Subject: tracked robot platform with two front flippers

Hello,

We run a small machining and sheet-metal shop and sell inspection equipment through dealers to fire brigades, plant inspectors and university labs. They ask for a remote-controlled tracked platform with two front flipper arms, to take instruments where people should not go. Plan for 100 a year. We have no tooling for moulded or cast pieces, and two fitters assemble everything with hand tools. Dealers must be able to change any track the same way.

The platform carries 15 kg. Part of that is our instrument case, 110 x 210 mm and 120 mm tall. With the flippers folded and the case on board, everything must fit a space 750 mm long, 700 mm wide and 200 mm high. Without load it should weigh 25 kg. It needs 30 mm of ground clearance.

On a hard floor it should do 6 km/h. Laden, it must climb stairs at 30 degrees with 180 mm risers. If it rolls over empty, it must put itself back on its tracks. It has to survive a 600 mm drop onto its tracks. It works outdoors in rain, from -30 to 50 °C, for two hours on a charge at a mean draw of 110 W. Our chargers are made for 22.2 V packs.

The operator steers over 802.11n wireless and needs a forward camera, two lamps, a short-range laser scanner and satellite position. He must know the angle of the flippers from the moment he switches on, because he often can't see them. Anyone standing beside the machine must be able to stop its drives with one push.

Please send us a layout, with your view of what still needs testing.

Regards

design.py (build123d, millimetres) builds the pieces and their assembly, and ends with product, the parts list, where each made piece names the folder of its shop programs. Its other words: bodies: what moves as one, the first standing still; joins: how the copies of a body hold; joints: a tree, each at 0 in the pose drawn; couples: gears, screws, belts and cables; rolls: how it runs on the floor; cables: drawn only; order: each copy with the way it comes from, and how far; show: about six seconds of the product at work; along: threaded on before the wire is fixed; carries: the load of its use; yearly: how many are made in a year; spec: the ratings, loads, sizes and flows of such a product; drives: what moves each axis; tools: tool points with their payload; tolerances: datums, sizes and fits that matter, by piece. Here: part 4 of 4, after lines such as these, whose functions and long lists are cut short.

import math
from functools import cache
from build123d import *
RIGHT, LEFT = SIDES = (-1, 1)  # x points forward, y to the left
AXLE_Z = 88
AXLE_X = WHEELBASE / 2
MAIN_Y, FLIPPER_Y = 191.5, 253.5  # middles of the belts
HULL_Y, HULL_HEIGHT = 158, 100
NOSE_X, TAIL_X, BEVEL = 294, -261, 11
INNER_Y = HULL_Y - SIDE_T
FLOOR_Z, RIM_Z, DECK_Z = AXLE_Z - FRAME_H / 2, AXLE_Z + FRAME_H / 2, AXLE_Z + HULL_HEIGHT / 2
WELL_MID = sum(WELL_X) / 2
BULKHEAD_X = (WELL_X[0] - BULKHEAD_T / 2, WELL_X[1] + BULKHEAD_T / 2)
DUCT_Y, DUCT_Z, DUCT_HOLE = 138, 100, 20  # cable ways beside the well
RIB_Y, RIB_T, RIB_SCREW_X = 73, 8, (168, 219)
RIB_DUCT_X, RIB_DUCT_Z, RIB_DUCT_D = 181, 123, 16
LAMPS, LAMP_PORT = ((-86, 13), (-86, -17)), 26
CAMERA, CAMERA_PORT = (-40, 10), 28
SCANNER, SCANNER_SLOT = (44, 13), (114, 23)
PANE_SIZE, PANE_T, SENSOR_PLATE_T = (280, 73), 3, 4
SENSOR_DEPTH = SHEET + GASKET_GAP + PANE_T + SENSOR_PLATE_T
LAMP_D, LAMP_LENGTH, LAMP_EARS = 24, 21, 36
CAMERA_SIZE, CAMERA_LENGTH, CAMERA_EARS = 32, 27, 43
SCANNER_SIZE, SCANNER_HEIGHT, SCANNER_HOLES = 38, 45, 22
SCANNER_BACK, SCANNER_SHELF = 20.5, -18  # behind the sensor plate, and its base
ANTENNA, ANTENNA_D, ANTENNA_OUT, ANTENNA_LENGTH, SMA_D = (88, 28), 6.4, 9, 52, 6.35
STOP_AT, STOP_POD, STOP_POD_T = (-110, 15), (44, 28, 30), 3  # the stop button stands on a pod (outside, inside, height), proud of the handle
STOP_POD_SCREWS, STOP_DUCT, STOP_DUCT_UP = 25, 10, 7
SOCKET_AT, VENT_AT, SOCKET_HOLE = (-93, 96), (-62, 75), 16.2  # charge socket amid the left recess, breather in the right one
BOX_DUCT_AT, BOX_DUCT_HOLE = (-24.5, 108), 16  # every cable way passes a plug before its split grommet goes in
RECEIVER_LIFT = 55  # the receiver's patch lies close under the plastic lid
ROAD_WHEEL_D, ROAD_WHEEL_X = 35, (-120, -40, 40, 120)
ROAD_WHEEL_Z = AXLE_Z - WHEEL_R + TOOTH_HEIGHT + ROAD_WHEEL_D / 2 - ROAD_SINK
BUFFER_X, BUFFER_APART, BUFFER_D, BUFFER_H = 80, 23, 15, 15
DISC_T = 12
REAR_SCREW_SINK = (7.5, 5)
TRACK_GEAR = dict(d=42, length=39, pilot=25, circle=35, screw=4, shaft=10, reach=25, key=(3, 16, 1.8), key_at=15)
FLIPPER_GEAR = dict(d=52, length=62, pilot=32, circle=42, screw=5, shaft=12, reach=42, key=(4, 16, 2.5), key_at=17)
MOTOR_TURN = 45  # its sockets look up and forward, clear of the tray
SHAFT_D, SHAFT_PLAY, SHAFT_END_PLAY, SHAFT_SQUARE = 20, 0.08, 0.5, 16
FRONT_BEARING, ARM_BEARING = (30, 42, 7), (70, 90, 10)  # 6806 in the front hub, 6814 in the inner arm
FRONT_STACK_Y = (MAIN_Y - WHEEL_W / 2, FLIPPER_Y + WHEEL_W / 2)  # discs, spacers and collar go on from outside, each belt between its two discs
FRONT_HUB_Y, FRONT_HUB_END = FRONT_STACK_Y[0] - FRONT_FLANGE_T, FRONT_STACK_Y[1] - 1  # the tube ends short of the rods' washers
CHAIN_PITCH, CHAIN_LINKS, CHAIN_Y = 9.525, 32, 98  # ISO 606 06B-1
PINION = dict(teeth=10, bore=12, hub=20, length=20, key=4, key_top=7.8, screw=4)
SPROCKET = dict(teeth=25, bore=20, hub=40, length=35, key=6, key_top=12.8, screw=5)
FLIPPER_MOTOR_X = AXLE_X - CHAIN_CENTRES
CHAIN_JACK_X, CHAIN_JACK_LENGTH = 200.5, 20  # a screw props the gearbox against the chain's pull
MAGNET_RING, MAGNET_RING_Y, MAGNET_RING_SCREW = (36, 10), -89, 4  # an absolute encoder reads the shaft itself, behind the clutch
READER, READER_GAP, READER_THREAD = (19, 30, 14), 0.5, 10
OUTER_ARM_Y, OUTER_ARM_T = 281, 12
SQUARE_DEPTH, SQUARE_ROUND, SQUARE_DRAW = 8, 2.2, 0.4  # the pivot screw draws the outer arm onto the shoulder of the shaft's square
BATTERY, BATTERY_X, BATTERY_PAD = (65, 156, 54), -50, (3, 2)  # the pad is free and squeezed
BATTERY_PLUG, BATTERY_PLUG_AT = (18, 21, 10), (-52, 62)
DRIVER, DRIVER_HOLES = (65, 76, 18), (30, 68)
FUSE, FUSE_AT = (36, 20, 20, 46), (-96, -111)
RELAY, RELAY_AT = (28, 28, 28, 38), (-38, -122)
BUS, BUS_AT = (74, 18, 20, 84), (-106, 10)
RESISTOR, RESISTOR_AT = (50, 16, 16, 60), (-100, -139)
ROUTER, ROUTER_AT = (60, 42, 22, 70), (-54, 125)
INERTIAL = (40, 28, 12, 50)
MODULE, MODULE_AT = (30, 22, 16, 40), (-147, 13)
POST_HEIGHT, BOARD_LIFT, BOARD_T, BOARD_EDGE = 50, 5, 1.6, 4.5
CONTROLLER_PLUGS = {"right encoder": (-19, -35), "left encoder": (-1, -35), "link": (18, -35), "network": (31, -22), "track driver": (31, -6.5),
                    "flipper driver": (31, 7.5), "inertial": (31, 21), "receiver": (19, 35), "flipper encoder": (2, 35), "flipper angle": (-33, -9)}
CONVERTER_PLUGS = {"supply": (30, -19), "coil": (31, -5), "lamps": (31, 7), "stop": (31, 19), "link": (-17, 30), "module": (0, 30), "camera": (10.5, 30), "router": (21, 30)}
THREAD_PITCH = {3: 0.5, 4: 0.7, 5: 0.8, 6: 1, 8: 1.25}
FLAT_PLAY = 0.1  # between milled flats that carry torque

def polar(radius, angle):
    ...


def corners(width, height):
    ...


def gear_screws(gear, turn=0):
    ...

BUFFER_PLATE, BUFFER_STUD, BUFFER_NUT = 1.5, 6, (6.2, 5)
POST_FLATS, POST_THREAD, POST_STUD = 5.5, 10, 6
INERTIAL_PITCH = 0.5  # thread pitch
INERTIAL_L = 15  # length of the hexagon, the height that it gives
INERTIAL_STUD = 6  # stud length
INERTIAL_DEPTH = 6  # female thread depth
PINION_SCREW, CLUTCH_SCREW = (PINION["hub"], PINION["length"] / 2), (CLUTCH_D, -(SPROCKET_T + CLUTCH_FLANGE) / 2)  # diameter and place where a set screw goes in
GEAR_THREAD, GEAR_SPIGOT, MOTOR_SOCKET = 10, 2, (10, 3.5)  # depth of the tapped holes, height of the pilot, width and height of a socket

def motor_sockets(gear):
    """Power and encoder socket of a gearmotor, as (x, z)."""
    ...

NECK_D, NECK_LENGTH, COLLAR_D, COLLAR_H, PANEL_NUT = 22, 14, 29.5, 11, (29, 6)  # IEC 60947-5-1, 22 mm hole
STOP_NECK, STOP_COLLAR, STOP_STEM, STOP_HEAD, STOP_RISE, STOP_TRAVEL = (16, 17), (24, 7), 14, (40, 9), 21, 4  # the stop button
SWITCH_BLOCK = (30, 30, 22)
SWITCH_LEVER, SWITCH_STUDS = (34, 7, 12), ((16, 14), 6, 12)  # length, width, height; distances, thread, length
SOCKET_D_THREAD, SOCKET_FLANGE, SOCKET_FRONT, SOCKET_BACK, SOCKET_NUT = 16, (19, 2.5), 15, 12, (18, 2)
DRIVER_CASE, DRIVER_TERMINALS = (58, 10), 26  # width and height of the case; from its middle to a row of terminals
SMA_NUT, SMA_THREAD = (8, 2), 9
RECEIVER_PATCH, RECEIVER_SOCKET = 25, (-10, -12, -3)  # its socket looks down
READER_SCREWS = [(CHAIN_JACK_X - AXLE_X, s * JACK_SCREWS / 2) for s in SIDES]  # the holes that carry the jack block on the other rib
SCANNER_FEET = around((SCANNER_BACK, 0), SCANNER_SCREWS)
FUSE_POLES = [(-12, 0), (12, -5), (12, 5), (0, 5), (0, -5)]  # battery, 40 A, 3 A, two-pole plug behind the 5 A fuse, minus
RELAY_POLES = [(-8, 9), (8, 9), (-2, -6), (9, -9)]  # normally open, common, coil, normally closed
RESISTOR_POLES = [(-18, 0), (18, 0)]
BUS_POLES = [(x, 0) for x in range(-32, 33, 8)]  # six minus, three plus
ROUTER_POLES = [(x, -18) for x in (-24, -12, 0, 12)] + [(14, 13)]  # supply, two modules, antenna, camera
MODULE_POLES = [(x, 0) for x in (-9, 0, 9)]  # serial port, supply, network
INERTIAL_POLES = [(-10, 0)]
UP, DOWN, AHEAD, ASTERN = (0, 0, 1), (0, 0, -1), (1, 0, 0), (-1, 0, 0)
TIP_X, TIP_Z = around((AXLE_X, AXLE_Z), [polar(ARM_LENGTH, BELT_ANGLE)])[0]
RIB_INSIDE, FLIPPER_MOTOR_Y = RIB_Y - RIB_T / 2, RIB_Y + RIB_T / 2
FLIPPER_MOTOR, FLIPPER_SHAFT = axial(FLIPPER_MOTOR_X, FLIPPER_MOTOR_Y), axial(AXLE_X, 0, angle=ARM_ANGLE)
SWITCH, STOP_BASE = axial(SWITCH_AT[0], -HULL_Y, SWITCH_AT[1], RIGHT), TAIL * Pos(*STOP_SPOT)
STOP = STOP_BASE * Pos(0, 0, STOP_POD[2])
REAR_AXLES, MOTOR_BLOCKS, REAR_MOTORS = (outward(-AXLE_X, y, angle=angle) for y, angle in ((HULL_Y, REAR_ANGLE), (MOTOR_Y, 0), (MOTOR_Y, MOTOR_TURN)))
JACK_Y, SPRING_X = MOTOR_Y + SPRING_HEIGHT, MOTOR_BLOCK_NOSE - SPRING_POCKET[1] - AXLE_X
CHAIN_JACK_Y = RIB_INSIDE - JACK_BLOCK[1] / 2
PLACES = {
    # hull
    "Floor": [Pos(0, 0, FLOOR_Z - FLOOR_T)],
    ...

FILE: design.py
# ---------------------------------------------------------------- the product

def copies(name, side=None, where=lambda place: True):
    """Names of a piece's copies: all, those on one side, or those whose place passes a test."""
    return [f"{name}-{n}" for n, place in enumerate(PLACES[name], 1) if (side is None or place.position.Y * side > 0) and where(place.position)]


def every(*names, side=None):
    return [copy for name in names for copy in copies(name, side)]


def at_y(name, side, y):
    return copies(name, side, lambda place: abs(abs(place.Y) - y) < 1)


def made(material, finish, *names):
    return {name: {"folder": name.lower().replace(" ", "_"), "material": material, "finish": finish} for name in names}


def standard(size, *names, finish="stainless steel"):
    return {name: {"bought": size, "finish": finish} for name in names}


def bought(what, material, finish, grams, *threads, **more):
    return {"bought": what, "material": material, "finish": finish, "grams": grams, **({"threads": list(threads)} if threads else {}), **more}


def thread(d, start, end, male=False, pitch=None):
    return {"male": male, "d": d, "pitch": pitch or THREAD_PITCH[d], "from": list(start), "to": list(end)}


def gear_threads(gear):
    return [thread(gear["screw"], (x, y, 0), (x, y, -GEAR_THREAD)) for x, y in gear_screws(gear)]


def hub_thread(wheel, d, z):
    return thread(wheel["screw"], (0, -d / 2, z), (0, -wheel["bore"] / 2, z))


ANODISED, GLOSS, ACETAL, RUBBER = "#26282c anodised aluminium", "#232c3d paint", "#4a4d52 plastic", "#3c3f45 rubber"
BLACK_OXIDE = "#55585e stainless steel"
TRACK_MOTOR = "planetary gear motor 24 V 80 W, 21:1, 230 rpm, 1.3 N m rated, 9.8 N m peak, with encoder, thermistor and suppression capacitors"
FLIPPER_MOTOR_UNIT = "planetary gear motor 24 V 80 W, 104:1 with a reinforced output stage, 47 rpm, 3.8 N m rated, 25 N m peak, with encoder, thermistor and suppression capacitors"
BUFFER = "rubber buffer mount 15 x 15 M4, stud 6 mm and tapped hole"
CASE_STRAP = "webbing strap 25 x 1.5, 1.5 kN, with a flat metal side-release buckle and an eyelet for M5 at each end"
ANTENNA_UNIT = "elbow antenna 2.4 GHz on an SMA bulkhead jack"
MAIN_SWITCH = "rotary main switch 22 mm, two poles, 48 V 63 A, two positions with detent"
STOP_BUTTON = "emergency stop button 16 mm, sealed, 40 mm head, twist release, 1 NC"
FRONT_BEARING_UNIT = "thin section bearing 30 x 42 x 7, radial, 6806-2RS, sealed"
ARM_BEARING_UNIT = "thin section bearing 70 x 90 x 10, radial, 6814-2RS C3, sealed"
NEEDLE_BEARING_UNIT = "needle roller bearing 15 x 28 x 14 with inner ring, NA4902-2RS, sealed"

PIECES = {
    **made("aluminium 6061-T6", ANODISED, "Floor", "Right side plate", "Left side plate", "Rear bulkhead", "Front bulkhead", "Well wall", "Corner rail", "Right lid rail",
           "Left lid rail", "Front rib", "Sensor plate", "Handle", "Stop pod", "Box bottom", "Box wall", "Bogie block", "Bogie rail", "Bearing housing", "Front hub",
           "Wheel collar", "Collar cap", "Wheel spacer", "Motor block", "Arm retainer", "Arm post", "Tip axle", "Tip washer", "Tip sleeve"),
    **made("aluminium 6061-T6", "#4a4d52 anodised aluminium", "Rear hub", "Outer arm", "Inner arm", "Tip wheel"),
    **made("aluminium 6061-T6", "aluminium", "Jack block", "Spring seat", "Pilot sleeve", "Bearing spacer", "Handle plate", "Motor plate", "Pinion plate"),
    **made("spring steel", "blackened steel", "Belt spring"),
    **made("aluminium 7075-T6", ANODISED, "Front stub", "Flipper shaft"),
    **made("aluminium 5052-H32", GLOSS, "Rear lid", "Front lid", "Nose cover", "Tail cover"),
    **made("aluminium 5052-H32", "#1d1d20 paint", "Box face"),
    **made("aluminium 5052-H32", "aluminium", "Scanner bracket", "Battery box", "Board tray"),
    **made("acetal (POM)", ACETAL, "Rear outer disc", "Rear inner disc", "Front disc", "Belt slider", "Road wheel"),
    **made("acetal (POM)", "#232c3d plastic", "Box lid"),
    **made("stainless steel 303", "stainless steel", "Rear axle", "Road wheel pin", "Bogie guide"),
    **made("acrylic", "clear", "Nose window"),
    **made("foam", "black foam", "Deck gasket", "Window gasket", "Battery pad"),
    **made("FR4", "green plastic", "Controller board", "Converter board"),
    # Every fixing screw, rod and nut in metal is set with thread lock, and with a sealing kind where it passes the hull's skin; only some names say so
    **standard("ISO7380 M3x5", "Bracket screw", "Battery box screw"),
    **standard("ISO7380 M3x6", "Sensor screw", "Scanner screw", "Unit screw", "Module screw"),
    **standard("ISO7380 M3x8", "Cover screw, thread lock", "Box face screw, thread lock", "Lid screw", "Tray screw", "Box unit screw", "Stop pod screw"),
    **standard("ISO7380 M3x10", "Lid rail screw", "Window screw", "Retainer screw", "Board screw"),
    **standard("ISO7380 M3x12", "Inner bogie screw", "Outer bogie screw"),
    **standard("ISO7380 M3x16", "Well screw", "Box lid screw"),
    **standard("ISO7380 M4x16", "Frame screw", "Rib screw", "Box screw", "Jack block screw", "Angle sensor screw"),
    **standard("ISO7380 M5x10", "Hub screw, thread lock", "Case strap screw"),
    **standard("ISO7380 M5x12", "Stub screw", "Flipper motor screw"),
    **standard("ISO7380 M5x16", "Handle screw, thread lock"),
    **standard("ISO7380 M8x20", "Pivot screw"),
    **standard("ISO10642 M3x10", "Floor screw", "Rib floor screw", "Tray post screw"),
    **standard("ISO10642 M3x10", "Lid end screw", finish=GLOSS),
    **standard("ISO10642 M3x20", "Outer arm screw", "Inner arm screw", finish=BLACK_OXIDE),
    **standard("ISO10642 M8x20", "Outer tip screw", "Inner tip screw", finish=BLACK_OXIDE),
    **standard("ISO4762 M4x14", "Buffer screw"),
    **standard("ISO4762 M4x20", "Track motor screw"),
    **standard("ISO4762 M4x12", "Rear disc screw, thread lock"),
    **standard("ISO7380 M5x30", "Jack screw"),
    **standard("ISO4017 M5x20", "Chain jack screw"),
    **standard("ISO4017 M5x35", "Housing screw"),
    **standard("ISO4017 M5x50", "Pinion plate screw"),
    **standard("ISO4026 M4x4", "Small sprocket screw"),
    **standard("ISO4026 M4x6", "Magnet ring screw"),
    **standard("ISO4026 M5x12", "Hub set screw"),
    **standard("ISO4026 M5x16", "Large sprocket screw"),
    **standard("ROD M5x112", "Tie rod"),
    **standard("ISO4032 M5", "Jack nut"),
    **standard("ISO4035 M5", "Tie rod nut"),
    **standard("ISO7089 M5", "Pinion plate washer", "Housing washer", "Tie rod washer"),
    **standard("ISO2338 4x12", "Frame dowel"),
    **standard("ISO2338 5x50", "Wheel dowel"),
    **standard("DIN6799 7", "Road wheel clip"),
    **standard("BEARING 6002", "Rear bearing inner", "Rear bearing outer", finish="steel"),
    **standard("BEARING 6001", "Pinion bearing inner", "Pinion bearing outer", finish="steel"),
    **standard("BEARING 6804", "Tip bearing inner", "Tip bearing outer"),
    "Front bearing inner": bought(FRONT_BEARING_UNIT, "stainless steel 420", "stainless steel", 12),
    "Front bearing outer": bought(FRONT_BEARING_UNIT, "stainless steel 420", "stainless steel", 14),
    "Arm bearing inner": bought(ARM_BEARING_UNIT, "stainless steel 420", "stainless steel", 64),
    "Arm bearing outer": bought(ARM_BEARING_UNIT, "stainless steel 420", "stainless steel", 76),
    "Needle bearing inner": bought(NEEDLE_BEARING_UNIT, "bearing steel 100Cr6", "steel", 15),
    "Needle bearing outer": bought(NEEDLE_BEARING_UNIT, "bearing steel 100Cr6", "steel", 22),
    "Hub washer": bought("thick washer DIN 7349 for M5, 5.3 x 15 x 2, stainless", "stainless steel 304", "stainless steel", 2.4),
    "Tie rod spring": bought("stack of six disc springs DIN 2093 A 10 x 5.2 x 0.5, three nested pairs, stainless", "stainless spring steel 301", "stainless steel", 1.3, flexible=True),
    "Pinion post": bought("round spacer 5.3 x 10 x 25, aluminium", "aluminium", "aluminium", 3.8),
    "Lid spacer": bought("round spacer 3.2 x 4.5 x 1, aluminium", "aluminium", "aluminium", 0.02),
    "Board standoff": bought("round spacer 3.2 x 6 x 5, aluminium", "aluminium", "aluminium", 0.27),
    "Case strap": bought(CASE_STRAP, "PA6", "black plastic", 17, flexible=True),
    "Case strap buckle": bought(CASE_STRAP, "aluminium", "aluminium", 38),
    "Window spacer": bought("round spacer 3.2 x 4.5 x 4, aluminium", "aluminium", "aluminium", 0.08),
    "Wheel shim": bought("shim ring 30 x 35 x 1, stainless", "stainless steel 304", "stainless steel", 2),
    "Axle circlip": bought("shaft circlip DIN 471 15 x 1, groove 14.3 x 1.1", "spring steel", "blackened steel", 0.7, flexible=True),
    "Wheel circlip": bought("shaft circlip DIN 471 30 x 1.5, groove 28.6 x 1.6", "stainless spring steel 301", "stainless steel", 3.3, flexible=True),
    "Axle key": bought("parallel key DIN6885 A 4 x 4 x 16", "stainless steel 316", "stainless steel", 1.9),
    "Shaft key": bought("parallel key DIN6885 A 6 x 6 x 20", "steel C45", "steel", 5.3),
    "Axle seal": bought("rotary shaft seal 15 x 26 x 7, type A, nbr", "rubber NBR", "black rubber", 5.5),
    "Shaft seal": bought("rotary shaft seal 20 x 30 x 7, type A, nbr", "rubber NBR", "black rubber", 6),
    "Inner shaft bush": bought("plain bush 20 x 23 x 20, plastic", "filled PA6 with solid lubricant", "dark grey plastic", 3),
    "Outer shaft bush": bought("flanged plain bush 20 x 23 x 21.5, flange 30, plastic", "filled PA6 with solid lubricant", "dark grey plastic", 3.8),
    "Housing O-ring": bought("O-ring 62 x 1.5, EPDM", "rubber EPDM", "black rubber", 0.4),
    "Duct grommet": bought("split rubber grommet for a 20 mm hole, 20 x 16, 8 mm panel", "rubber", "black rubber", 3, flexible=True),
    "Rib grommet": bought("split rubber grommet for a 16 mm hole, 16 x 12, 8 mm panel", "rubber", "black rubber", 2, flexible=True),
    "Box grommet": bought("split rubber grommet for a 16 mm hole, 16 x 3, 6 mm panel", "rubber", "black rubber", 2.8, flexible=True),
    "Tail grommet": bought("split rubber grommet for a 10 mm hole, 10 x 7, 2 mm panel", "rubber", "black rubber", 0.5, flexible=True),
    "Buffer stud": bought(BUFFER, "zinc steel", "zinc steel", 2.5, thread(4, (0, 0, 0), (0, 0, -BUFFER_STUD), True)),
    "Buffer rubber": bought(BUFFER, "rubber EPDM", "grey rubber", 2.4, flexible=True),
    "Buffer nut": bought(BUFFER, "zinc steel", "zinc steel", 2.3, thread(4, (0, 0, BUFFER_H), (0, 0, BUFFER_H - BUFFER_NUT[1]))),
    "Tray post": bought("brass spacer M3 x 50, hexagon 5.5, tapped 10 deep at both ends", "brass", "brass", 10,
                        thread(3, (0, 0, 0), (0, 0, POST_THREAD)), thread(3, (0, 0, POST_HEIGHT), (0, 0, POST_HEIGHT - POST_THREAD))),
    "Inertial post": bought("male-female hexagon standoff M3 x 15 + 6, 5.5 across flats, brass", "brass", "brass", 3.34,
                            thread(3, (0, 0, -1.5 * INERTIAL_PITCH), (0, 0, -INERTIAL_STUD), True), thread(3, (0, 0, INERTIAL_L), (0, 0, INERTIAL_L - INERTIAL_DEPTH))),
    "Receiver post": bought("male-female hexagon standoff M3 x 55 + 6, 5.5 across flats, brass", "brass", "brass", 12,
                            thread(3, (0, 0, 0), (0, 0, -POST_STUD), True), thread(3, (0, 0, RECEIVER_LIFT), (0, 0, RECEIVER_LIFT - POST_THREAD))),
    "Main track": bought("cleated timing belt 555H, 12.7 mm pitch, 57 mm wide, glass cords, with guide lugs", "rubber CR", RUBBER, 520),
    "Flipper track": bought("cleated timing belt 315H, 12.7 mm pitch, 57 mm wide, glass cords, with guide lugs", "rubber CR", RUBBER, 295),
    "Chain": bought("roller chain 06B-1, simplex, 32 pitches", "steel", "steel", 125),
    "Small sprocket": bought("sprocket 06B-1, 10 teeth, bore 12, keyway 4", "steel C45", "steel", 42, hub_thread(PINION, *PINION_SCREW)),
    "Large sprocket": bought("sprocket 06B-1, 25 teeth, on a friction torque limiter set to 62 N m, bore 20, keyway 6", "steel C45", "steel", 660,
                             hub_thread(SPROCKET, *CLUTCH_SCREW)),
    "Track gearmotor": bought(TRACK_MOTOR, "steel", "steel", 780, *gear_threads(TRACK_GEAR)),
    "Track motor shaft": bought(TRACK_MOTOR, "steel", "steel", 22),
    "Flipper gearmotor": bought(FLIPPER_MOTOR_UNIT, "steel", "steel", 1250, *gear_threads(FLIPPER_GEAR)),
    "Flipper motor shaft": bought(FLIPPER_MOTOR_UNIT, "steel", "steel", 46),
    "Battery": bought("lithium-polymer battery 22.2 V 10 Ah in a hard case, with protection board, thermistor and XT90 plug", "ABS", "#2b4f9e plastic", 1250),
    "Fuse block": bought("covered three-way fuse block 32 V, with fuses of 40 A, 5 A and 3 A and a minus terminal", "PA6", "black plastic", 30),
    "Power relay": bought("changeover power relay 24 V 70 A", "PA6", "black plastic", 45),
    "Braking resistor": bought("resistor 0.1 ohm 50 W in an aluminium case", "aluminium", "aluminium", 30),
    "Distribution block": bought("two-pole distribution block 100 A, nine terminals", "PA6", "grey plastic", 70),
    "Motor driver": bought("dual H-bridge motor driver 6-30 V, 2 x 25 A, with a current limit for each channel, on a heat sink", "aluminium", "aluminium", 95),
    "Wireless router": bought("802.11n router 5 V 2 W, three Ethernet ports, external antenna", "ABS", "white plastic", 55),
    "Network module": bought("serial-to-Ethernet module 5 V 0.7 W", "ABS", "grey plastic", 15),
    "Satellite receiver": bought("GPS receiver 5 Hz, 5 V 0.3 W, with patch antenna, potted, with a sealed plug, IP67", "ABS", "black plastic", 40),
    "Inertial unit": bought("nine-axis inertial sensor 5 V 0.2 W, potted, with a sealed plug, IP67", "ABS", "red plastic", 22),
    "Angle sensor": bought("read head of an absolute magnetic ring encoder, 12 bit, SSI, 5 V 0.2 W", "aluminium", "aluminium", 18,
                           *[thread(4, (x, y, 0), (x, y, READER_THREAD)) for x, y in READER_SCREWS]),
    "Magnet ring": bought("coded magnet ring 36 x 10 on a hub, bore 20", "aluminium", "black rubber", 22,
                          thread(MAGNET_RING_SCREW, *[(0, -d / 2, MAGNET_RING[1] / 2) for d in (MAGNET_RING[0], SHAFT_D)])),
    "Headlamp": bought("LED headlamp 24 V 1 W", "aluminium", "chrome", 18),
    "Camera": bought("network colour camera 640 x 480 with microphone, 5 V 1.5 W", "aluminium", "#8d97ad paint", 45),
    "Laser scanner": bought("laser scanner 4 m, 5 V 1 W", "PC", "#6f7f9f plastic", 50, *[thread(3, (x, y, 0), (x, y, 6)) for x, y in SCANNER_FEET]),
    "Antenna": bought(ANTENNA_UNIT, "TPE", "black plastic", 9, thread(SMA_D, (0, 0, 0), (0, 0, -SMA_THREAD), True, 0.706)),
    "Antenna nut": bought(ANTENNA_UNIT, "brass", "brass", 0.5, thread(SMA_D, (0, 0, 0), (0, 0, SMA_NUT[1]), pitch=0.706)),
    "Charge socket": bought("sealed panel socket M16 x 1, 2 female contacts, 7 A", "zinc", "nickel", 13, thread(SOCKET_D_THREAD, (0, 0, 0), (0, 0, SOCKET_FRONT), True, 1)),
    "Breather vent": bought("membrane breather vent M16 x 1", "PA6", "black plastic", 3, thread(SOCKET_D_THREAD, (0, 0, 0), (0, 0, SOCKET_FRONT - 3), True, 1)),
    "Panel nut": bought("panel nut M16 x 1, 18 across flats", "brass", "nickel", 1.4, thread(SOCKET_D_THREAD, (0, 0, 0), (0, 0, SOCKET_NUT[1]), pitch=1)),
    "Main switch body": bought(MAIN_SWITCH, "PA6", "black plastic", 14, thread(NECK_D, (0, 0, -NECK_LENGTH), (0, 0, 0), True, 1.5)),
    "Main switch lever": bought(MAIN_SWITCH, "PA6", "#8c9096 plastic", 9),
    "Main switch nut": bought(MAIN_SWITCH, "PA6", "grey plastic", 4, thread(NECK_D, (0, 0, 0), (0, 0, PANEL_NUT[1]), pitch=1.5)),
    "Main switch contacts": bought(MAIN_SWITCH, "PA6", "grey plastic", 45),

    "Stop button body": bought(STOP_BUTTON, "PA6", "yellow plastic", 7, thread(STOP_NECK[0], (0, 0, -STOP_NECK[1]), (0, 0, 0), True, 1)),
    "Stop button head": bought(STOP_BUTTON, "PA6", "red plastic", 9),
    "Stop button nut": bought(STOP_BUTTON, "brass", "nickel", 1.4, thread(STOP_NECK[0], (0, 0, 0), (0, 0, SOCKET_NUT[1]), pitch=1)),
}

SQUARE_FLATS = [(*polar((SHAFT_SQUARE - FLAT_PLAY) / 2, angle), s * (OUTER_ARM_Y + SQUARE_DEPTH / 2)) for s in SIDES for angle in range(0, 360, 90)]
TOLERANCES = {"Flipper shaft": {"general": "ISO 2768-mK", "features": [{"at": list(at), "place": 0.045} for at in SQUARE_FLATS]}}

SIDE_NAME = {RIGHT: "right", LEFT: "left"}
BODIES = {"hull": ["Floor-1"],
          "flippers": every("Flipper shaft", "Shaft key", "Large sprocket", "Large sprocket screw", "Magnet ring", "Magnet ring screw", "Outer arm", "Inner arm", "Belt slider", "Arm post",
                            "Outer arm screw", "Inner arm screw", "Pivot screw", "Tip axle", "Tip washer", "Tip sleeve", "Outer tip screw", "Inner tip screw", "Tip bearing inner",
                            "Arm bearing outer", "Arm retainer", "Retainer screw", "Flipper track"),
          "flipper pinion": every("Flipper motor shaft", "Small sprocket", "Small sprocket screw", "Pinion bearing inner"),
          "switch lever": every("Main switch lever"),
          "stop head": every("Stop button head")}


def hinge(name, moves, at, on="hull", axis=(0, 1, 0), **more):
    return {"name": name, "type": "hinge", "on": on, "moves": moves, "at": list(at), "axis": list(axis), **more}


JOINTS = [hinge("flippers", "flippers", (AXLE_X, 0, AXLE_Z), axis=(0, -1, 0)),
          hinge("flipper pinion", "flipper pinion", (FLIPPER_MOTOR_X, CHAIN_Y, AXLE_Z), axis=(0, -1, 0)),
          hinge("main switch", "switch lever", SWITCH.position, range=[0, 90], holds_by=every("Main switch lever", "Main switch body")),
          {"name": "stop button", "type": "slide", "on": "hull", "moves": "stop head", "at": list(STOP.position), "axis": list(AHEAD), "range": [0, STOP_TRAVEL],
           "holds_by": every("Stop button head", "Stop button body")}]
COUPLES = [{"follows": "flipper pinion", "drive": "flippers", "between": every("Small sprocket", "Large sprocket"), "belt": "Chain-1"}]
DRIVES = [{"joint": "flippers", "by": every("Flipper gearmotor", "Flipper motor shaft"), "rated": 9, "peak": 59, "speed": 113}]
ROLLING = []
for side, label in SIDE_NAME.items():
    rear, front, tip = f"{label} track", f"{label} front wheel", f"{label} tip wheel"
    (rear_disc_copy,), (main_belt,), (flipper_belt,), (tip_wheel,) = (copies(name, side) for name in ("Rear outer disc", "Main track", "Flipper track", "Tip wheel"))
    (main_disc,), (flipper_disc,) = (at_y("Front disc", side, y + DISC_T) for y in (MAIN_Y, FLIPPER_Y))
    BODIES[f"{label} rear wheel"] = every("Rear axle", "Track motor shaft", "Rear bearing inner", "Bearing spacer", "Needle bearing inner", "Axle circlip", "Axle key", "Rear hub",
                                          "Rear outer disc", "Rear inner disc", "Rear disc screw, thread lock", "Hub set screw", "Hub washer", "Hub screw, thread lock", side=side)
    BODIES[front] = every("Front hub", "Front bearing outer", "Front disc", "Wheel spacer", "Wheel collar", "Wheel dowel", "Collar cap", "Arm bearing inner", "Tie rod", "Tie rod washer",
                          "Tie rod spring", "Tie rod nut", side=side)
    BODIES[tip] = every("Tip wheel", "Tip bearing outer", side=side)
    JOINTS += [hinge(rear, f"{label} rear wheel", (-AXLE_X, side * MAIN_Y, AXLE_Z)),
               hinge(front, front, (AXLE_X, side * sum(FRONT_STACK_Y) / 2, AXLE_Z)),
               hinge(tip, tip, (TIP_X, side * FLIPPER_Y, TIP_Z), on="flippers")]
    # A tip wheel also turns when the flippers swing round a standing front wheel
    COUPLES += [{"follows": front, "drive": rear, "between": [main_disc, rear_disc_copy], "belt": main_belt},
                {"follows": tip, "drive": front, "between": [tip_wheel, flipper_disc], "belt": flipper_belt}]
    # Each belt also lies on the second disc of its wheels
    COUPLES += [{"follows": front, "drive": rear, "between": at_y("Front disc", side, MAIN_Y - DISC_T) + copies("Rear inner disc", side), "belt": main_belt},
                {"follows": tip, "drive": front, "between": [tip_wheel, *at_y("Front disc", side, FLIPPER_Y - DISC_T)], "belt": flipper_belt}]
    DRIVES += [{"joint": rear, "by": every("Track gearmotor", "Track motor shaft", side=side), "rated": 1.3, "peak": 9.8, "speed": 1380}]
    ROLLING += [[rear, rear_disc_copy], [front, main_disc]]  # these wheels roll on the belts, and the belts on the floor
    for n, (x, wheel) in enumerate(zip(ROAD_WHEEL_X, copies("Road wheel", side)), 1):
        name = f"{label} road wheel {n}"
        BODIES[name] = [wheel]
        JOINTS.append(hinge(name, name, (x, side * MAIN_Y, ROAD_WHEEL_Z)))
        COUPLES.append({"follows": name, "drive": rear, "between": [wheel, rear_disc_copy], "belt": main_belt})  # by friction on the tips of the teeth

# Sleeves on a threaded rod draw in bearings, bushes and seals, and a hammer drives pins and keys; the model shows bushes and seals without the oversize that holds them
PRESSED = {"Rear axle": ("Rear bearing inner", "Needle bearing inner", "Axle key"), "Bearing housing": ("Needle bearing outer", "Axle seal"),
           "Box bottom": ("Bogie guide",), "Front stub": ("Shaft seal", "Inner shaft bush", "Outer shaft bush"), "Front hub": ("Front bearing outer",),
           "Wheel collar": ("Arm bearing inner", "Wheel dowel"), "Tip wheel": ("Tip bearing outer",)}
JOINS = [[copy, *copies(seat, side), "press"] for side in SIDES for seat, names in PRESSED.items() for copy in every(*names, side=side)]
JOINS += [[copy, seat, "press"] for name, seat in (("Frame dowel", "Front bulkhead-1"), ("Pinion bearing outer", "Pinion plate-1")) for copy in copies(name)]
JOINS += [["Deck gasket-1", rail, "glue"] for rail in every("Right lid rail", "Left lid rail", "Rear bulkhead", "Front bulkhead")]
JOINS += [["Shaft key-1", "Flipper shaft-1", "press"], ["Battery pad-1", "Floor-1", "glue"], ["Battery pad-2", "Battery box-1", "glue"]]


def put(names, way=UP, travel=60, **more):
    return {"put": names, "from": list(way), "travel": travel, **more}


def group(name, first, *steps):
    return {"group": name, "steps": [{"put": first}, *steps]}


def way_of(name, side):
    """The way that the head of a piece's copy on that side looks."""
    return next(tuple(Plane(place).z_dir) for place in PLACES[name] if place.position.Y * side > 0)


def bearing_at(name, side, y):
    return at_y(f"{name} inner", side, y) + at_y(f"{name} outer", side, y)


def side_steps(side):
    """A side plate with its stub, box, lid rail, jack block and fittings, built aside."""
    label, out, inside = SIDE_NAME[side], (0, side, 0), (0, -side, 0)
    of = lambda *names: every(*names, side=side)
    switch = [put(of("Main switch body", "Main switch lever"), out, 80), put(of("Main switch nut"), inside), put(of("Main switch contacts"), inside)]
    return [group(f"{label} stub", of("Front stub"), put(of("Inner shaft bush"), inside), put(of("Shaft seal"), inside), put(of("Outer shaft bush"), out)),
            group(f"{label} box bottom", of("Box bottom"), put(of("Bogie guide"), DOWN)),
            group(f"{label} side", of(f"{label.capitalize()} side plate"), put([f"@{label} stub"], out), put(of("Stub screw"), inside), *(switch if side == RIGHT else []),
                  put(of("Charge socket", "Breather vent"), inside, 80), put(of("Panel nut"), out), put(of("Box grommet"), out),
                  put([f"@{label} box bottom"], out, 140), put(of("Box wall"), out, 140), put(of("Box screw"), inside, 80),
                  put(of(f"{label.capitalize()} lid rail"), inside, 80), put(of("Lid rail screw"), out, 140),
                  put(at_y("Jack block", side, INNER_Y), inside, 80), put(at_y("Jack block screw", side, HULL_Y), out))]


def track_steps(side):
    """The drive and the bogie of one side."""
    label, out, inside = SIDE_NAME[side], (0, side, 0), (0, -side, 0)
    of = lambda *names: every(*names, side=side)
    clamps = lambda name, end: copies(name, side, lambda place: (place.X + AXLE_X) * end > 0)
    clamp_ways = {-1: [[0, -42 * side, 0], [-60, 0, 0]], 1: [[0, -42 * side, 0], [18, 0, 0], [0, 0, 110]]}  # from the tail, and from the top
    inner_rail, outer_rail = of("Bogie rail")
    buffers = list(zip(of("Buffer stud"), of("Buffer rubber"), of("Buffer nut")))
    return [group(f"{label} motor", of("Track gearmotor", "Track motor shaft"), put(of("Motor block"), out), put(of("Track motor screw"), out)),
            {"put": [f"@{label} motor"], "path": [[0, -8 * side, 0], [-80, 0, 0]]},
            group(f"{label} axle", of("Rear axle"), put(of("Rear bearing inner", "Rear bearing outer"), out, 90), put(of("Bearing spacer"), out, 90)),
            group(f"{label} cartridge", of("Bearing housing"), put(of("Needle bearing inner", "Needle bearing outer"), inside), put([f"@{label} axle"], inside, 90),
                  put(of("Axle circlip"), out), put(of("Axle seal"), out), put(of("Pilot sleeve"), inside), put(of("Axle key"), way_of("Hub set screw", side), 40)),
            put(of("Housing O-ring"), out, 160), put([f"@{label} cartridge"], out, 160),
            *[{"put": clamps(name, end), "path": path} for end, path in clamp_ways.items() for name in ("Housing washer", "Housing screw")],
            group(f"{label} spring", of("Belt spring"), put(of("Spring seat"), AHEAD, 20)), {"put": [f"@{label} spring"], "path": [[3, 0, 0], [0, -30 * side, 0], [0, 0, 90]]},
            group(f"{label} jack", of("Jack screw"), put(at_y("Jack nut", side, JACK_Y), ASTERN, 40)), {"put": [f"@{label} jack"], "path": [[30, 0, 0], [0, -30 * side, 0], [0, 0, 90]]},
            *[put(list(parts), DOWN, 30) for parts in buffers],
            group(f"{label} bogie", [inner_rail], put(of("Bogie block"), out), put(of("Inner bogie screw"), inside), put(of("Road wheel"), out), put([outer_rail], out),
                  put(of("Outer bogie screw"), out), put(of("Road wheel pin"), out), put(of("Road wheel clip"), ASTERN, 15)),
            put([f"@{label} bogie"], DOWN), put(of("Buffer screw"), DOWN)]


def wheel_steps(side):
    """The wheels, the belts and the flipper of one side; the lugs pass no disc, so each wheel is closed round its belt."""
    label, out, inside = SIDE_NAME[side], (0, side, 0), (0, -side, 0)
    of = lambda *names: every(*names, side=side)
    half_wheel = lambda y: [put(at_y("Front disc", side, y - DISC_T), out, 130), put(at_y("Wheel spacer", side, y), out, 130)]
    last_disc = lambda y: put(at_y("Front disc", side, y + DISC_T), out, 130)
    disc_screws = lambda way: at_y("Rear disc screw, thread lock", side, MAIN_Y + way * (1.5 * DISC_T - REAR_SCREW_SINK[1]))
    near, far = (list(pair) for pair in zip(of("Tip bearing inner"), of("Tip bearing outer")))
    to_pivot, to_set_screw = (AXLE_X - TIP_X, 0, AXLE_Z - TIP_Z), tuple(20 * Vector(way_of("Hub set screw", side)))
    return [group(f"{label} front hub", of("Front hub"), put(bearing_at("Front bearing", side, FRONT_HUB_Y), inside),
                  put(bearing_at("Front bearing", side, FRONT_HUB_END - FRONT_BEARING[2]), out), put(of("Tie rod"), out, 130)),
            put([f"@{label} front hub"], out, 130), put(of("Wheel shim"), out), put(of("Wheel circlip"), out), *half_wheel(MAIN_Y),
            group(f"{label} rear wheel", of("Rear hub"), put(of("Rear outer disc"), out), put(disc_screws(1), out), put(of("Main track"), inside, 80),
                  put(of("Rear inner disc"), inside), put(disc_screws(-1), inside)),
            put([f"@{label} rear wheel"], out, 130), put(of("Hub washer"), out), put(of("Hub screw, thread lock"), out),
            {"put": of("Hub set screw"), "path": [list(to_set_screw), [0, 30 * side, 0]]}, last_disc(MAIN_Y),
            group(f"{label} inner arm", of("Wheel collar"), *[put([pin], way) for pin, way in zip(of("Wheel dowel"), (inside, out))], put(of("Arm bearing inner", "Arm bearing outer"), out),
                  put(of("Inner arm"), out), put(of("Arm retainer"), inside), put(of("Retainer screw"), inside), put(of("Arm post"), out), put(of("Inner arm screw"), inside),
                  put(of("Belt slider"), out)),
            put([f"@{label} inner arm"], out, 130), put(of("Collar cap"), out, 130), *half_wheel(FLIPPER_Y),
            group(f"{label} tip", of("Tip wheel"), put(near, inside), put(of("Tip sleeve"), out), put(far, out), put(of("Tip axle"), out), put(of("Tip washer"), inside)),
            group(f"{label} flipper belt", of("Flipper track"), {"put": [f"@{label} tip"], "path": [list(to_pivot), [0, 80 * side, 0]]}),
            put([f"@{label} flipper belt"], out, 130), put(of("Inner tip screw"), inside), last_disc(FLIPPER_Y),
            *[put(of(name), out) for name in ("Tie rod washer", "Tie rod spring", "Tie rod nut", "Outer arm")], put(of("Pivot screw", "Outer arm screw", "Outer tip screw"), out)]


def cover_screws(end):
    return [put(copies("Cover screw, thread lock", where=lambda place: place.X * end > 0 and (place.Z - AXLE_Z) * up > 0), (end, 0, up), 30) for up in SIDES]


ORDER = [
    *side_steps(RIGHT), *side_steps(LEFT),
    group("front bulkhead", ["Front bulkhead-1"], *[put(copies("Frame dowel", side), (0, side, 0)) for side in SIDES]),
    group("well", ["Rear bulkhead-1"], put(copies("Well wall"), AHEAD), put(copies("Well screw", where=lambda place: place.X < WELL_MID), ASTERN), put(["@front bulkhead"], AHEAD),
          put(copies("Well screw", where=lambda place: place.X > WELL_MID), AHEAD), *[put(copies("Duct grommet", where=lambda place: (place.X - WELL_MID) * end > 0), (end, 0, 0)) for end in SIDES]),
    {"put": ["@right side"]}, put(["@well"], (0, 1, 0), 120), put(copies("Corner rail"), (0, 1, 0)), put(copies("Frame screw", RIGHT), (0, -1, 0), 140),
    put(["@left side"], (0, 1, 0), 120), put(copies("Frame screw", LEFT), (0, 1, 0), 140),
    group("floor", ["Floor-1"], put(every("Motor driver", "Distribution block", "Fuse block", "Power relay", "Braking resistor", "Wireless router")), put(copies("Unit screw"))),
    put(["@floor"], DOWN), put(copies("Floor screw"), DOWN),
    group("chain jack", ["Chain jack screw-1"], put(at_y("Jack nut", LEFT, CHAIN_JACK_Y), ASTERN, 30), put(at_y("Jack block", LEFT, RIB_INSIDE), ASTERN, 30)),
    group("pinion plate", ["Pinion plate-1"], put(every("Pinion bearing inner", "Pinion bearing outer"), (0, -1, 0))),
    group("flipper motor", every("Flipper gearmotor", "Flipper motor shaft"), put(copies("Front rib", LEFT), (0, 1, 0)), put(["Motor plate-1"], (0, 1, 0)),
          put(copies("Flipper motor screw"), (0, 1, 0)), put(["Small sprocket-1"], (0, 1, 0)), put(["Small sprocket screw-1"], way_of("Small sprocket screw", LEFT)),
          put(["@chain jack"], AHEAD), put(at_y("Jack block screw", LEFT, FLIPPER_MOTOR_Y), (0, 1, 0)), put(copies("Pinion post"), (0, 1, 0)),
          put(["@pinion plate"], (0, 1, 0)), put(copies("Pinion plate washer"), (0, 1, 0)), put(copies("Pinion plate screw"), (0, 1, 0))),
    group("angle sensor", copies("Front rib", RIGHT), put(["Angle sensor-1"], (0, -1, 0)), put(copies("Angle sensor screw"), (0, 1, 0))),
    put(["@flipper motor"], UP, 110), put(["@angle sensor"], UP, 110), put(copies("Rib screw"), ASTERN, 30), put(copies("Rib floor screw"), DOWN),
    *[put(copies("Rib grommet", side), (0, -side, 0), 15) for side in SIDES],
    {"put": ["Large sprocket-1"], "path": [[-12, -4, 20], [0, 0, 90]]}, put(["Magnet ring-1"], UP, 110), put(["Flipper shaft-1"], (0, -1, 0), 600),
    put(["Shaft key-1"], Plane(FLIPPER_SHAFT).x_dir, 100, aside={"Large sprocket-1": [0, 20.5, 0]}),
    put(["Large sprocket screw-1"], way_of("Large sprocket screw", LEFT), 100), put(["Magnet ring screw-1"], way_of("Magnet ring screw", RIGHT), 100),
    {"put": ["Chain-1"], "in_place": "threaded"},  # closed by its connecting link
    *track_steps(RIGHT), *track_steps(LEFT),
    put(every("Inertial post", "Receiver post"), UP, 90), put(every("Inertial unit", "Satellite receiver"), UP, 90), put(copies("Box unit screw"), UP, 90), put(copies("Box lid")), put(copies("Box lid screw")),
    *[put(copies(name, side), (0, side, 0)) for side in SIDES for name in ("Box face", "Box face screw, thread lock")],
    *wheel_steps(RIGHT), *wheel_steps(LEFT),
    put(copies("Tray post"), UP, 110), put(copies("Tray post screw"), DOWN),
    group("tray", ["Board tray-1"], put(copies("Board standoff")), put(every("Controller board", "Converter board", "Network module")), put(every("Board screw", "Module screw"))),
    put(["@tray"]), put(copies("Tray screw")),
    group("scanner", ["Scanner bracket-1"], put(["Laser scanner-1"]), put(copies("Scanner screw"), DOWN)),
    group("nose", ["Nose cover-1"], *[put(copies(name), ASTERN) for name in ("Window gasket", "Window spacer", "Nose window", "Sensor plate")], put(copies("Window screw"), AHEAD),
          put(every("Headlamp", "Camera") + ["@scanner"], ASTERN), put(every("Sensor screw", "Bracket screw"), ASTERN)),
    put(["@nose"], AHEAD, 80), *cover_screws(1),
    group("stop", ["Stop pod-1"], put(every("Stop button body", "Stop button head"), ASTERN), put(["Stop button nut-1"], AHEAD)),
    group("tail", ["Tail cover-1"], put(["Tail grommet-1"], AHEAD), put(every("Handle", "Antenna") + ["@stop"], ASTERN), put(["Handle plate-1"], AHEAD),
          put(every("Handle screw, thread lock", "Antenna nut", "Stop pod screw"), AHEAD)),
    put(["@tail"], ASTERN, 80), *cover_screws(-1),
    group("battery box", ["Battery box-1"], put(["Battery pad-2"], DOWN)),
    put(["Battery pad-1"], UP, 110), put(["Battery-1"], UP, 110), put(["@battery box"], UP, 110), put(copies("Battery box screw"), UP, 110),
    put(["Case strap-1", "Case strap buckle-1"], UP, 110),
    *[{"put": copies("Case strap screw", side), "path": [[0, -30 * side, 0], [35, 0, 0], [0, 0, 110]]} for side in SIDES],
    put(["Deck gasket-1"]), put(copies("Lid spacer")), put(every("Rear lid", "Front lid")), put(every("Lid screw", "Lid end screw")),
]

# Electrics
# 22.2 V: battery (10 Ah, 50 A) > 40 A fuse > main switch > power relay > distribution block > both drivers; 4 mm2 leads. The charge socket (2 A) reaches the battery by a 5 A fuse.
# Every minus returns by wire to the distribution block, and from there to the battery; both blocks are plastic and keep their poles apart, and the hull carries no current.
# 22.2 V, 1 A: battery > 3 A fuse > second pole of the main switch > converter board, which switches the headlamps and feeds the relay's coil through the stop button.
# The dropped relay (stop button, main switch off, flat pack) cuts all drives and lays their supply on the braking resistor: the motors brake through the bridges' diodes.
# 5 V, 2 A: converter board > controller board, both network modules, router, camera and scanner; the controller passes it to the encoders, and by a resetting 0.15 A fuse to receiver and inertial unit.
# 3.3 V, 0.1 A: regulator on the controller board > its processor. The link cable brings 5 V, the pack voltage and the stop signal, and takes the lamp signal back.
# Track motors (2.75 A rated): channels 1 and 2 of the track driver (25 A), limited to 16 A each, by 2 x 1.5 mm2.
# Flipper motor: channel 1 of the flipper driver, limited to the 9.5 A that its gearbox bears, likewise; this swings the hull over after a roll.
# All three together draw 41.5 A at most, for seconds; the fuse bears 44 A for hours.
# Each motor's encoder and thermistor, and the flippers' absolute angle sensor: its own plug on the controller. Drivers: PWM and direction from the controller. There are no holding brakes and no fans.
# Controller and scanner: serial, each to a network module. Modules and camera: Ethernet to the router. Router: coaxial cable to the antenna.
# No cable passes over the battery box, which lifts straight out. The ties that hold the looms are not drawn

def lead(d, colour, *path, cores=1):
    """A cable along a path of corners, each rounded to a little over three diameters."""
    path, through = [Vector(point) for point in path], []
    note = lambda point, way: through.append(["hull", [round(v, 2) for v in point], [round(v, 3) for v in way]])
    ways = [(end - start).normalized() for start, end in zip(path, path[1:])]
    note(path[0], ways[0])
    for corner, before, after in zip(path[1:], ways, ways[1:]):
        tangent = 3.1 * d * math.tan(math.radians(before.get_angle(after)) / 2)
        note(corner - before * tangent, before)
        note(corner + after * tangent, after)
    note(path[-1], ways[-1])
    return {"d": d, "cores": cores, "finish": f"{colour} rubber", "through": through}


def sheathed(cores, d, colour, *path):
    return lead(d, colour, *path, cores=cores)


def rise(terminal, z):
    return [terminal, (*terminal[:2], z)]


def drop(terminal, z):
    return rise(terminal, z)[::-1]


def arch(start, end, z, *via):
    return [*rise(start, z), *[(x, y, z) for x, y in via], *drop(end, z)]


def tops(name, height, poles, copy=0):
    return [tuple((PLACES[name][copy] * Pos(x, y, height)).position) for x, y in poles]


def duct(side, across, above):
    """Through both bulkheads, beside the well."""
    return [(x, side * DUCT_Y + across, DUCT_Z + above) for x in (BULKHEAD_X[0] - 16, BULKHEAD_X[1] + 20)]


def trunk(side, across, above):
    """Over the switch, then down into the duct."""
    return [(x, side * DUCT_Y + across, RIB_DUCT_Z + above) for x in (-115, -62)] + duct(side, across, above)


def rib_way(side, along, above):
    return [(RIB_DUCT_X + along, side * (RIB_Y + beside), RIB_DUCT_Z + above) for beside in (45, -20)]


FUSE_IN, FUSE_OUT, FUSE_LOGIC, FUSE_CHARGE, FUSE_MINUS = tops("Fuse block", FUSE[2], FUSE_POLES)
RELAY_IN, RELAY_OUT, RELAY_COIL, RELAY_BRAKE = tops("Power relay", RELAY[2], RELAY_POLES)
BRAKE_OUT, BRAKE_IN = tops("Braking resistor", RESISTOR[2], RESISTOR_POLES)
BUS_TOPS = tops("Distribution block", BUS[2], BUS_POLES)
BRAKE_MINUS, MINUS, PLUS = BUS_TOPS[0], BUS_TOPS[1:6], BUS_TOPS[6:]
ROUTER_SUPPLY, *ROUTER_PORTS, ROUTER_ANTENNA, ROUTER_CAMERA = tops("Wireless router", ROUTER[2], ROUTER_POLES)
SCANNER_MODULE, CONTROLLER_MODULE = (tops("Network module", MODULE[2], MODULE_POLES, copy) for copy in (0, 1))
DRIVER_POLES = [(-DRIVER_TERMINALS, -22), (-DRIVER_TERMINALS, 22), (DRIVER_TERMINALS, 6), (DRIVER_TERMINALS, -6), (DRIVER_TERMINALS, 22)]  # motors, plus, minus, signal
TRACK_DRIVER, FLIPPER_DRIVER = (tops("Motor driver", DRIVER[2], DRIVER_POLES, copy) for copy in (0, 1))
CONTROL, CONVERT = (dict(zip(plugs, tops(name, BOARD_T, plugs.values()))) for name, plugs in (("Controller board", CONTROLLER_PLUGS), ("Converter board", CONVERTER_PLUGS)))
SWITCH_IN, LOGIC_IN, SWITCH_OUT, LOGIC_OUT = (tuple((SWITCH * Pos(x, y, 4 - NECK_LENGTH - SWITCH_BLOCK[2] - SWITCH_STUDS[2])).position) for x, y in corners(*SWITCH_STUDS[0]))
STOP_CONTACT = tuple((STOP * Pos(0, STOP_DUCT_UP - 1, -STOP_NECK[1])).position)
PACK_PLUS, PACK_MINUS = ((BATTERY_X - BATTERY[0] / 2 - BATTERY_PLUG[0], BATTERY_PLUG_AT[0] + s * 5, BATTERY_PLUG_AT[1]) for s in SIDES)
CHARGE = (SOCKET_AT[0], INNER_Y - SOCKET_BACK, SOCKET_AT[1])
TRACK_SOCKETS = [[tuple((motor * Pos(x, 0, z)).position) for x, z in motor_sockets(TRACK_GEAR)] for motor in REAR_MOTORS]
FLIPPER_POWER, FLIPPER_ENCODER = (tuple((FLIPPER_MOTOR * Pos(x, 0, z)).position) for x, z in motor_sockets(FLIPPER_GEAR))
LAMP_BACK, CAMERA_BACK = NOSE_X - SENSOR_DEPTH + SENSOR_PLATE_T - LAMP_LENGTH, NOSE_X - SENSOR_DEPTH - CAMERA_LENGTH
LAMP_Y, (UPPER_LAMP_Z, LOWER_LAMP_Z) = LAMPS[0][0], (AXLE_Z + z for _, z in LAMPS)
CAMERA_SUPPLY, CAMERA_PORT_AT = ((CAMERA_BACK, CAMERA[0] + s * 7, AXLE_Z + CAMERA[1] + 8) for s in SIDES)
SCANNER_PORT = (NOSE_X - SENSOR_DEPTH - SCANNER_BACK, SCANNER[0] - SCANNER_SIZE / 2, AXLE_Z + SCANNER_SHELF + 10)
READER_PORT = (CHAIN_JACK_X, -FLIPPER_MOTOR_Y - READER[2], AXLE_Z)
ANTENNA_JACK = (TAIL_X + SMA_THREAD, ANTENNA[0], AXLE_Z + ANTENNA[1])
(INERTIAL_PLUG,), (RECEIVER_PLUG,) = tops("Inertial unit", INERTIAL[2], INERTIAL_POLES), tops("Satellite receiver", RECEIVER_SOCKET[2], [RECEIVER_SOCKET[:2]])


def shifted(point, x=0, y=0, z=0):
    return point[0] + x, point[1] + y, point[2] + z


def into_box(side, y, to_y):
    x, z = BOX_DUCT_AT
    return [(x, side * y, z), (x, to_y, z)]


def off_motor(socket, reach):
    """Straight out of a track motor's socket."""
    along, up = polar(reach, MOTOR_TURN)
    return [socket, shifted(socket, x=along, z=up)]


CABLES = [
    # motor supply
    lead(4, "red", PACK_PLUS, *rise(shifted(PACK_PLUS, x=-14), 88), *drop(FUSE_IN, 88)),
    lead(4, "red", FUSE_OUT, shifted(SWITCH_IN, z=-3)),
    lead(4, "red", shifted(SWITCH_OUT, x=3), *drop(RELAY_IN, SWITCH_OUT[2])),
    lead(4, "red", *arch(RELAY_OUT, PLUS[2], 116, (-98, -103), (-96, 20))),
    lead(4, "black", PACK_MINUS, *rise(shifted(PACK_MINUS, x=-14), 88), *drop(MINUS[3], 88)),
    lead(4, "red", *arch(PLUS[1], TRACK_DRIVER[2], 75)),
    lead(4, "black", *arch(MINUS[1], TRACK_DRIVER[3], 74)),
    lead(4, "red", *arch(PLUS[0], FLIPPER_DRIVER[2], 85, (-121, 12))),
    lead(4, "black", *arch(MINUS[2], FLIPPER_DRIVER[3], 80)),
    lead(3, "red", *arch(RELAY_BRAKE, BRAKE_IN, 79)),
    lead(3, "black", *arch(BRAKE_OUT, BRAKE_MINUS, 72, (-121, -40))),
    *[sheathed(2, 5, "black", *off_motor(power, 16), (-180, terminal[1], 118), *drop(terminal, 80)) for terminal, (power, _) in zip(TRACK_DRIVER, TRACK_SOCKETS)],
    sheathed(2, 5, "black", *rise(FLIPPER_DRIVER[0], 76), (-138, -131, 76), *trunk(RIGHT, 0, -3), *rib_way(RIGHT, 0, -2.5),
         *drop(shifted(FLIPPER_POWER, x=20), RIB_DUCT_Z - 3), FLIPPER_POWER),
    # charging, converter and stop circuit
    sheathed(2, 4, "black", CHARGE, shifted(CHARGE, y=-20), (CHARGE[0], 80, 78), *drop(FUSE_CHARGE, 78)),
    lead(2.5, "black", *arch(FUSE_MINUS, MINUS[0], 72, (-103, -100))),
    lead(2.5, "red", *rise(FUSE_LOGIC, 72), (LOGIC_IN[0], -98, 90), shifted(LOGIC_IN, y=16), shifted(LOGIC_IN, y=4)),
    lead(2.5, "red", *arch(shifted(LOGIC_OUT, z=3), shifted(CONVERT["supply"], y=-2), 124)),
    lead(2.5, "black", *arch(MINUS[4], shifted(CONVERT["supply"], y=2), 113, (-112, -80))),
    sheathed(2, 3, "grey", *arch(CONVERT["coil"], RELAY_COIL, 121, (-108, -110))),
    sheathed(2, 3, "yellow", *rise(CONVERT["stop"], 119), (-205, STOP_AT[0], 119), (-235, STOP_AT[0], 114), STOP_CONTACT),
    # controller
    sheathed(6, 4, "grey", *arch(CONVERT["link"], CONTROL["link"], 126)),
    *[sheathed(5, 3, "grey", *off_motor(encoder, reach), *drop(CONTROL[plug], z))
      for (_, encoder), plug, reach, z in zip(TRACK_SOCKETS, ("right encoder", "left encoder"), (32, 30), (128, 127))],
    sheathed(5, 3, "grey", *rise(CONTROL["flipper encoder"], 120), *trunk(LEFT, -3.5, -2), *rib_way(LEFT, -2.5, -2), (203, 28, RIB_DUCT_Z - 8), (203, 10, 68),
         *rise((203, FLIPPER_ENCODER[1], 68), AXLE_Z), FLIPPER_ENCODER),
    sheathed(4, 3, "grey", *rise(CONTROL["flipper angle"], 132), (-190, -100, 132), (-160, -134, 121), *trunk(RIGHT, -5, -2.5), shifted(READER_PORT, y=-40), READER_PORT),
    sheathed(5, 3, "grey", *rise(CONTROL["track driver"], 113), (-110, 66, 113), (-110, 66, 70), *drop(TRACK_DRIVER[4], 70)),
    sheathed(3, 3, "grey", *rise(CONTROL["flipper driver"], 113), (-110, 79, 113), (-110, 79, 82), (-152, 40, 82), *drop(FLIPPER_DRIVER[4], 82)),
    sheathed(4, 3, "grey", *rise(CONTROL["inertial"], 131), (-108, 70, 131), (-102, -103, 131), *into_box(RIGHT, 103, INERTIAL_PLUG[1]), *drop(INERTIAL_PLUG, BOX_DUCT_AT[1])),
    sheathed(4, 3, "grey", *rise(CONTROL["receiver"], 112), (-112, 126, 112), *into_box(LEFT, 126, RECEIVER_PLUG[1]), *drop(RECEIVER_PLUG, 98)),
    # network, lamps and sensors
    sheathed(4, 3, "grey", *arch(CONTROL["network"], CONTROLLER_MODULE[0], 120, (-135, 24))),
    sheathed(2, 3, "grey", *arch(CONVERT["module"], SCANNER_MODULE[1], 120)),
    sheathed(2, 3, "grey", *arch(CONVERT["router"], ROUTER_SUPPLY, 111, (-114, -30), (-100, 107))),
    *[sheathed(4, 4, "blue", *arch(module[2], port, z, (-98, 105))) for module, port, z in zip((CONTROLLER_MODULE, SCANNER_MODULE), ROUTER_PORTS, (123, 127))],
    sheathed(2, 2.5, "black", *rise(ROUTER_ANTENNA, 133), (-212, ANTENNA[0], 133), shifted(ANTENNA_JACK, x=18), ANTENNA_JACK),
    sheathed(4, 4, "blue", *rise(ROUTER_CAMERA, DUCT_Z + 3), duct(LEFT, 0, 3)[1], *rib_way(LEFT, 0, 3), (220, -20, RIB_DUCT_Z + 3), shifted(CAMERA_PORT_AT, x=-17), CAMERA_PORT_AT),
    sheathed(2, 3, "grey", *rise(CONVERT["camera"], 125), (-145, -120, 125), *trunk(RIGHT, 3, 2.5), *rib_way(RIGHT, -1, 3), (222, -48, RIB_DUCT_Z + 4),
         shifted(CAMERA_SUPPLY, x=-15), CAMERA_SUPPLY),
    sheathed(4, 3, "grey", *rise(SCANNER_MODULE[0], 130), (-150, 120, 130), *trunk(LEFT, 3.5, -2), *rib_way(LEFT, 2.5, -2), (230, 15, 115), *drop(shifted(SCANNER_PORT, y=-15), 112), SCANNER_PORT),
    sheathed(2, 3, "grey", *rise(CONVERT["lamps"], 129), (-138, -125, 129), *trunk(RIGHT, -3, 2.5), (215, LAMP_Y, 118), (LAMP_BACK - 15, LAMP_Y, UPPER_LAMP_Z + 4), (LAMP_BACK, LAMP_Y, UPPER_LAMP_Z + 4)),
    sheathed(2, 3, "grey", *[(LAMP_BACK - back, LAMP_Y, z) for back, z in ((0, UPPER_LAMP_Z - 4), (12, UPPER_LAMP_Z - 4), (12, LOWER_LAMP_Z), (0, LOWER_LAMP_Z))]),
]

product = {
    "name": "Tracked robot platform with two front flippers",
    "yearly": 100,
    "pieces": PIECES,
    "bodies": BODIES,
    "joins": JOINS,
    "joints": JOINTS,
    "couples": COUPLES,
    "drives": DRIVES,
    "rolls": {"along": [1, 0, 0], "wheels": ROLLING},
    "tools": [{"on": "Floor-1", "at": [WELL_MID, 0, FLOOR_Z], "payload_kg": 15}],
    "carries": [{"on": ["Floor-1"], "newtons": 150}],
    "tolerances": TOLERANCES,
    "cables": CABLES,
    "order": ORDER,
    "show": [{"light": True, "seconds": 0.5}, {"move": {"roll": 300, "flippers": 25}, "seconds": 1.5}, {"move": {"roll": 600, "flippers": -35}, "seconds": 1.5},
             {"move": {"flippers": 156}, "seconds": 2}, {"move": {"roll": 0, "flippers": 0}, "seconds": 2}],
    "spec": {"grams": 25000, "volts": 22.2, "watts": 110, "run_hours": 2, "use": "vehicle, outdoor", "celsius": [-30, 50], "drop_mm": 600},
}
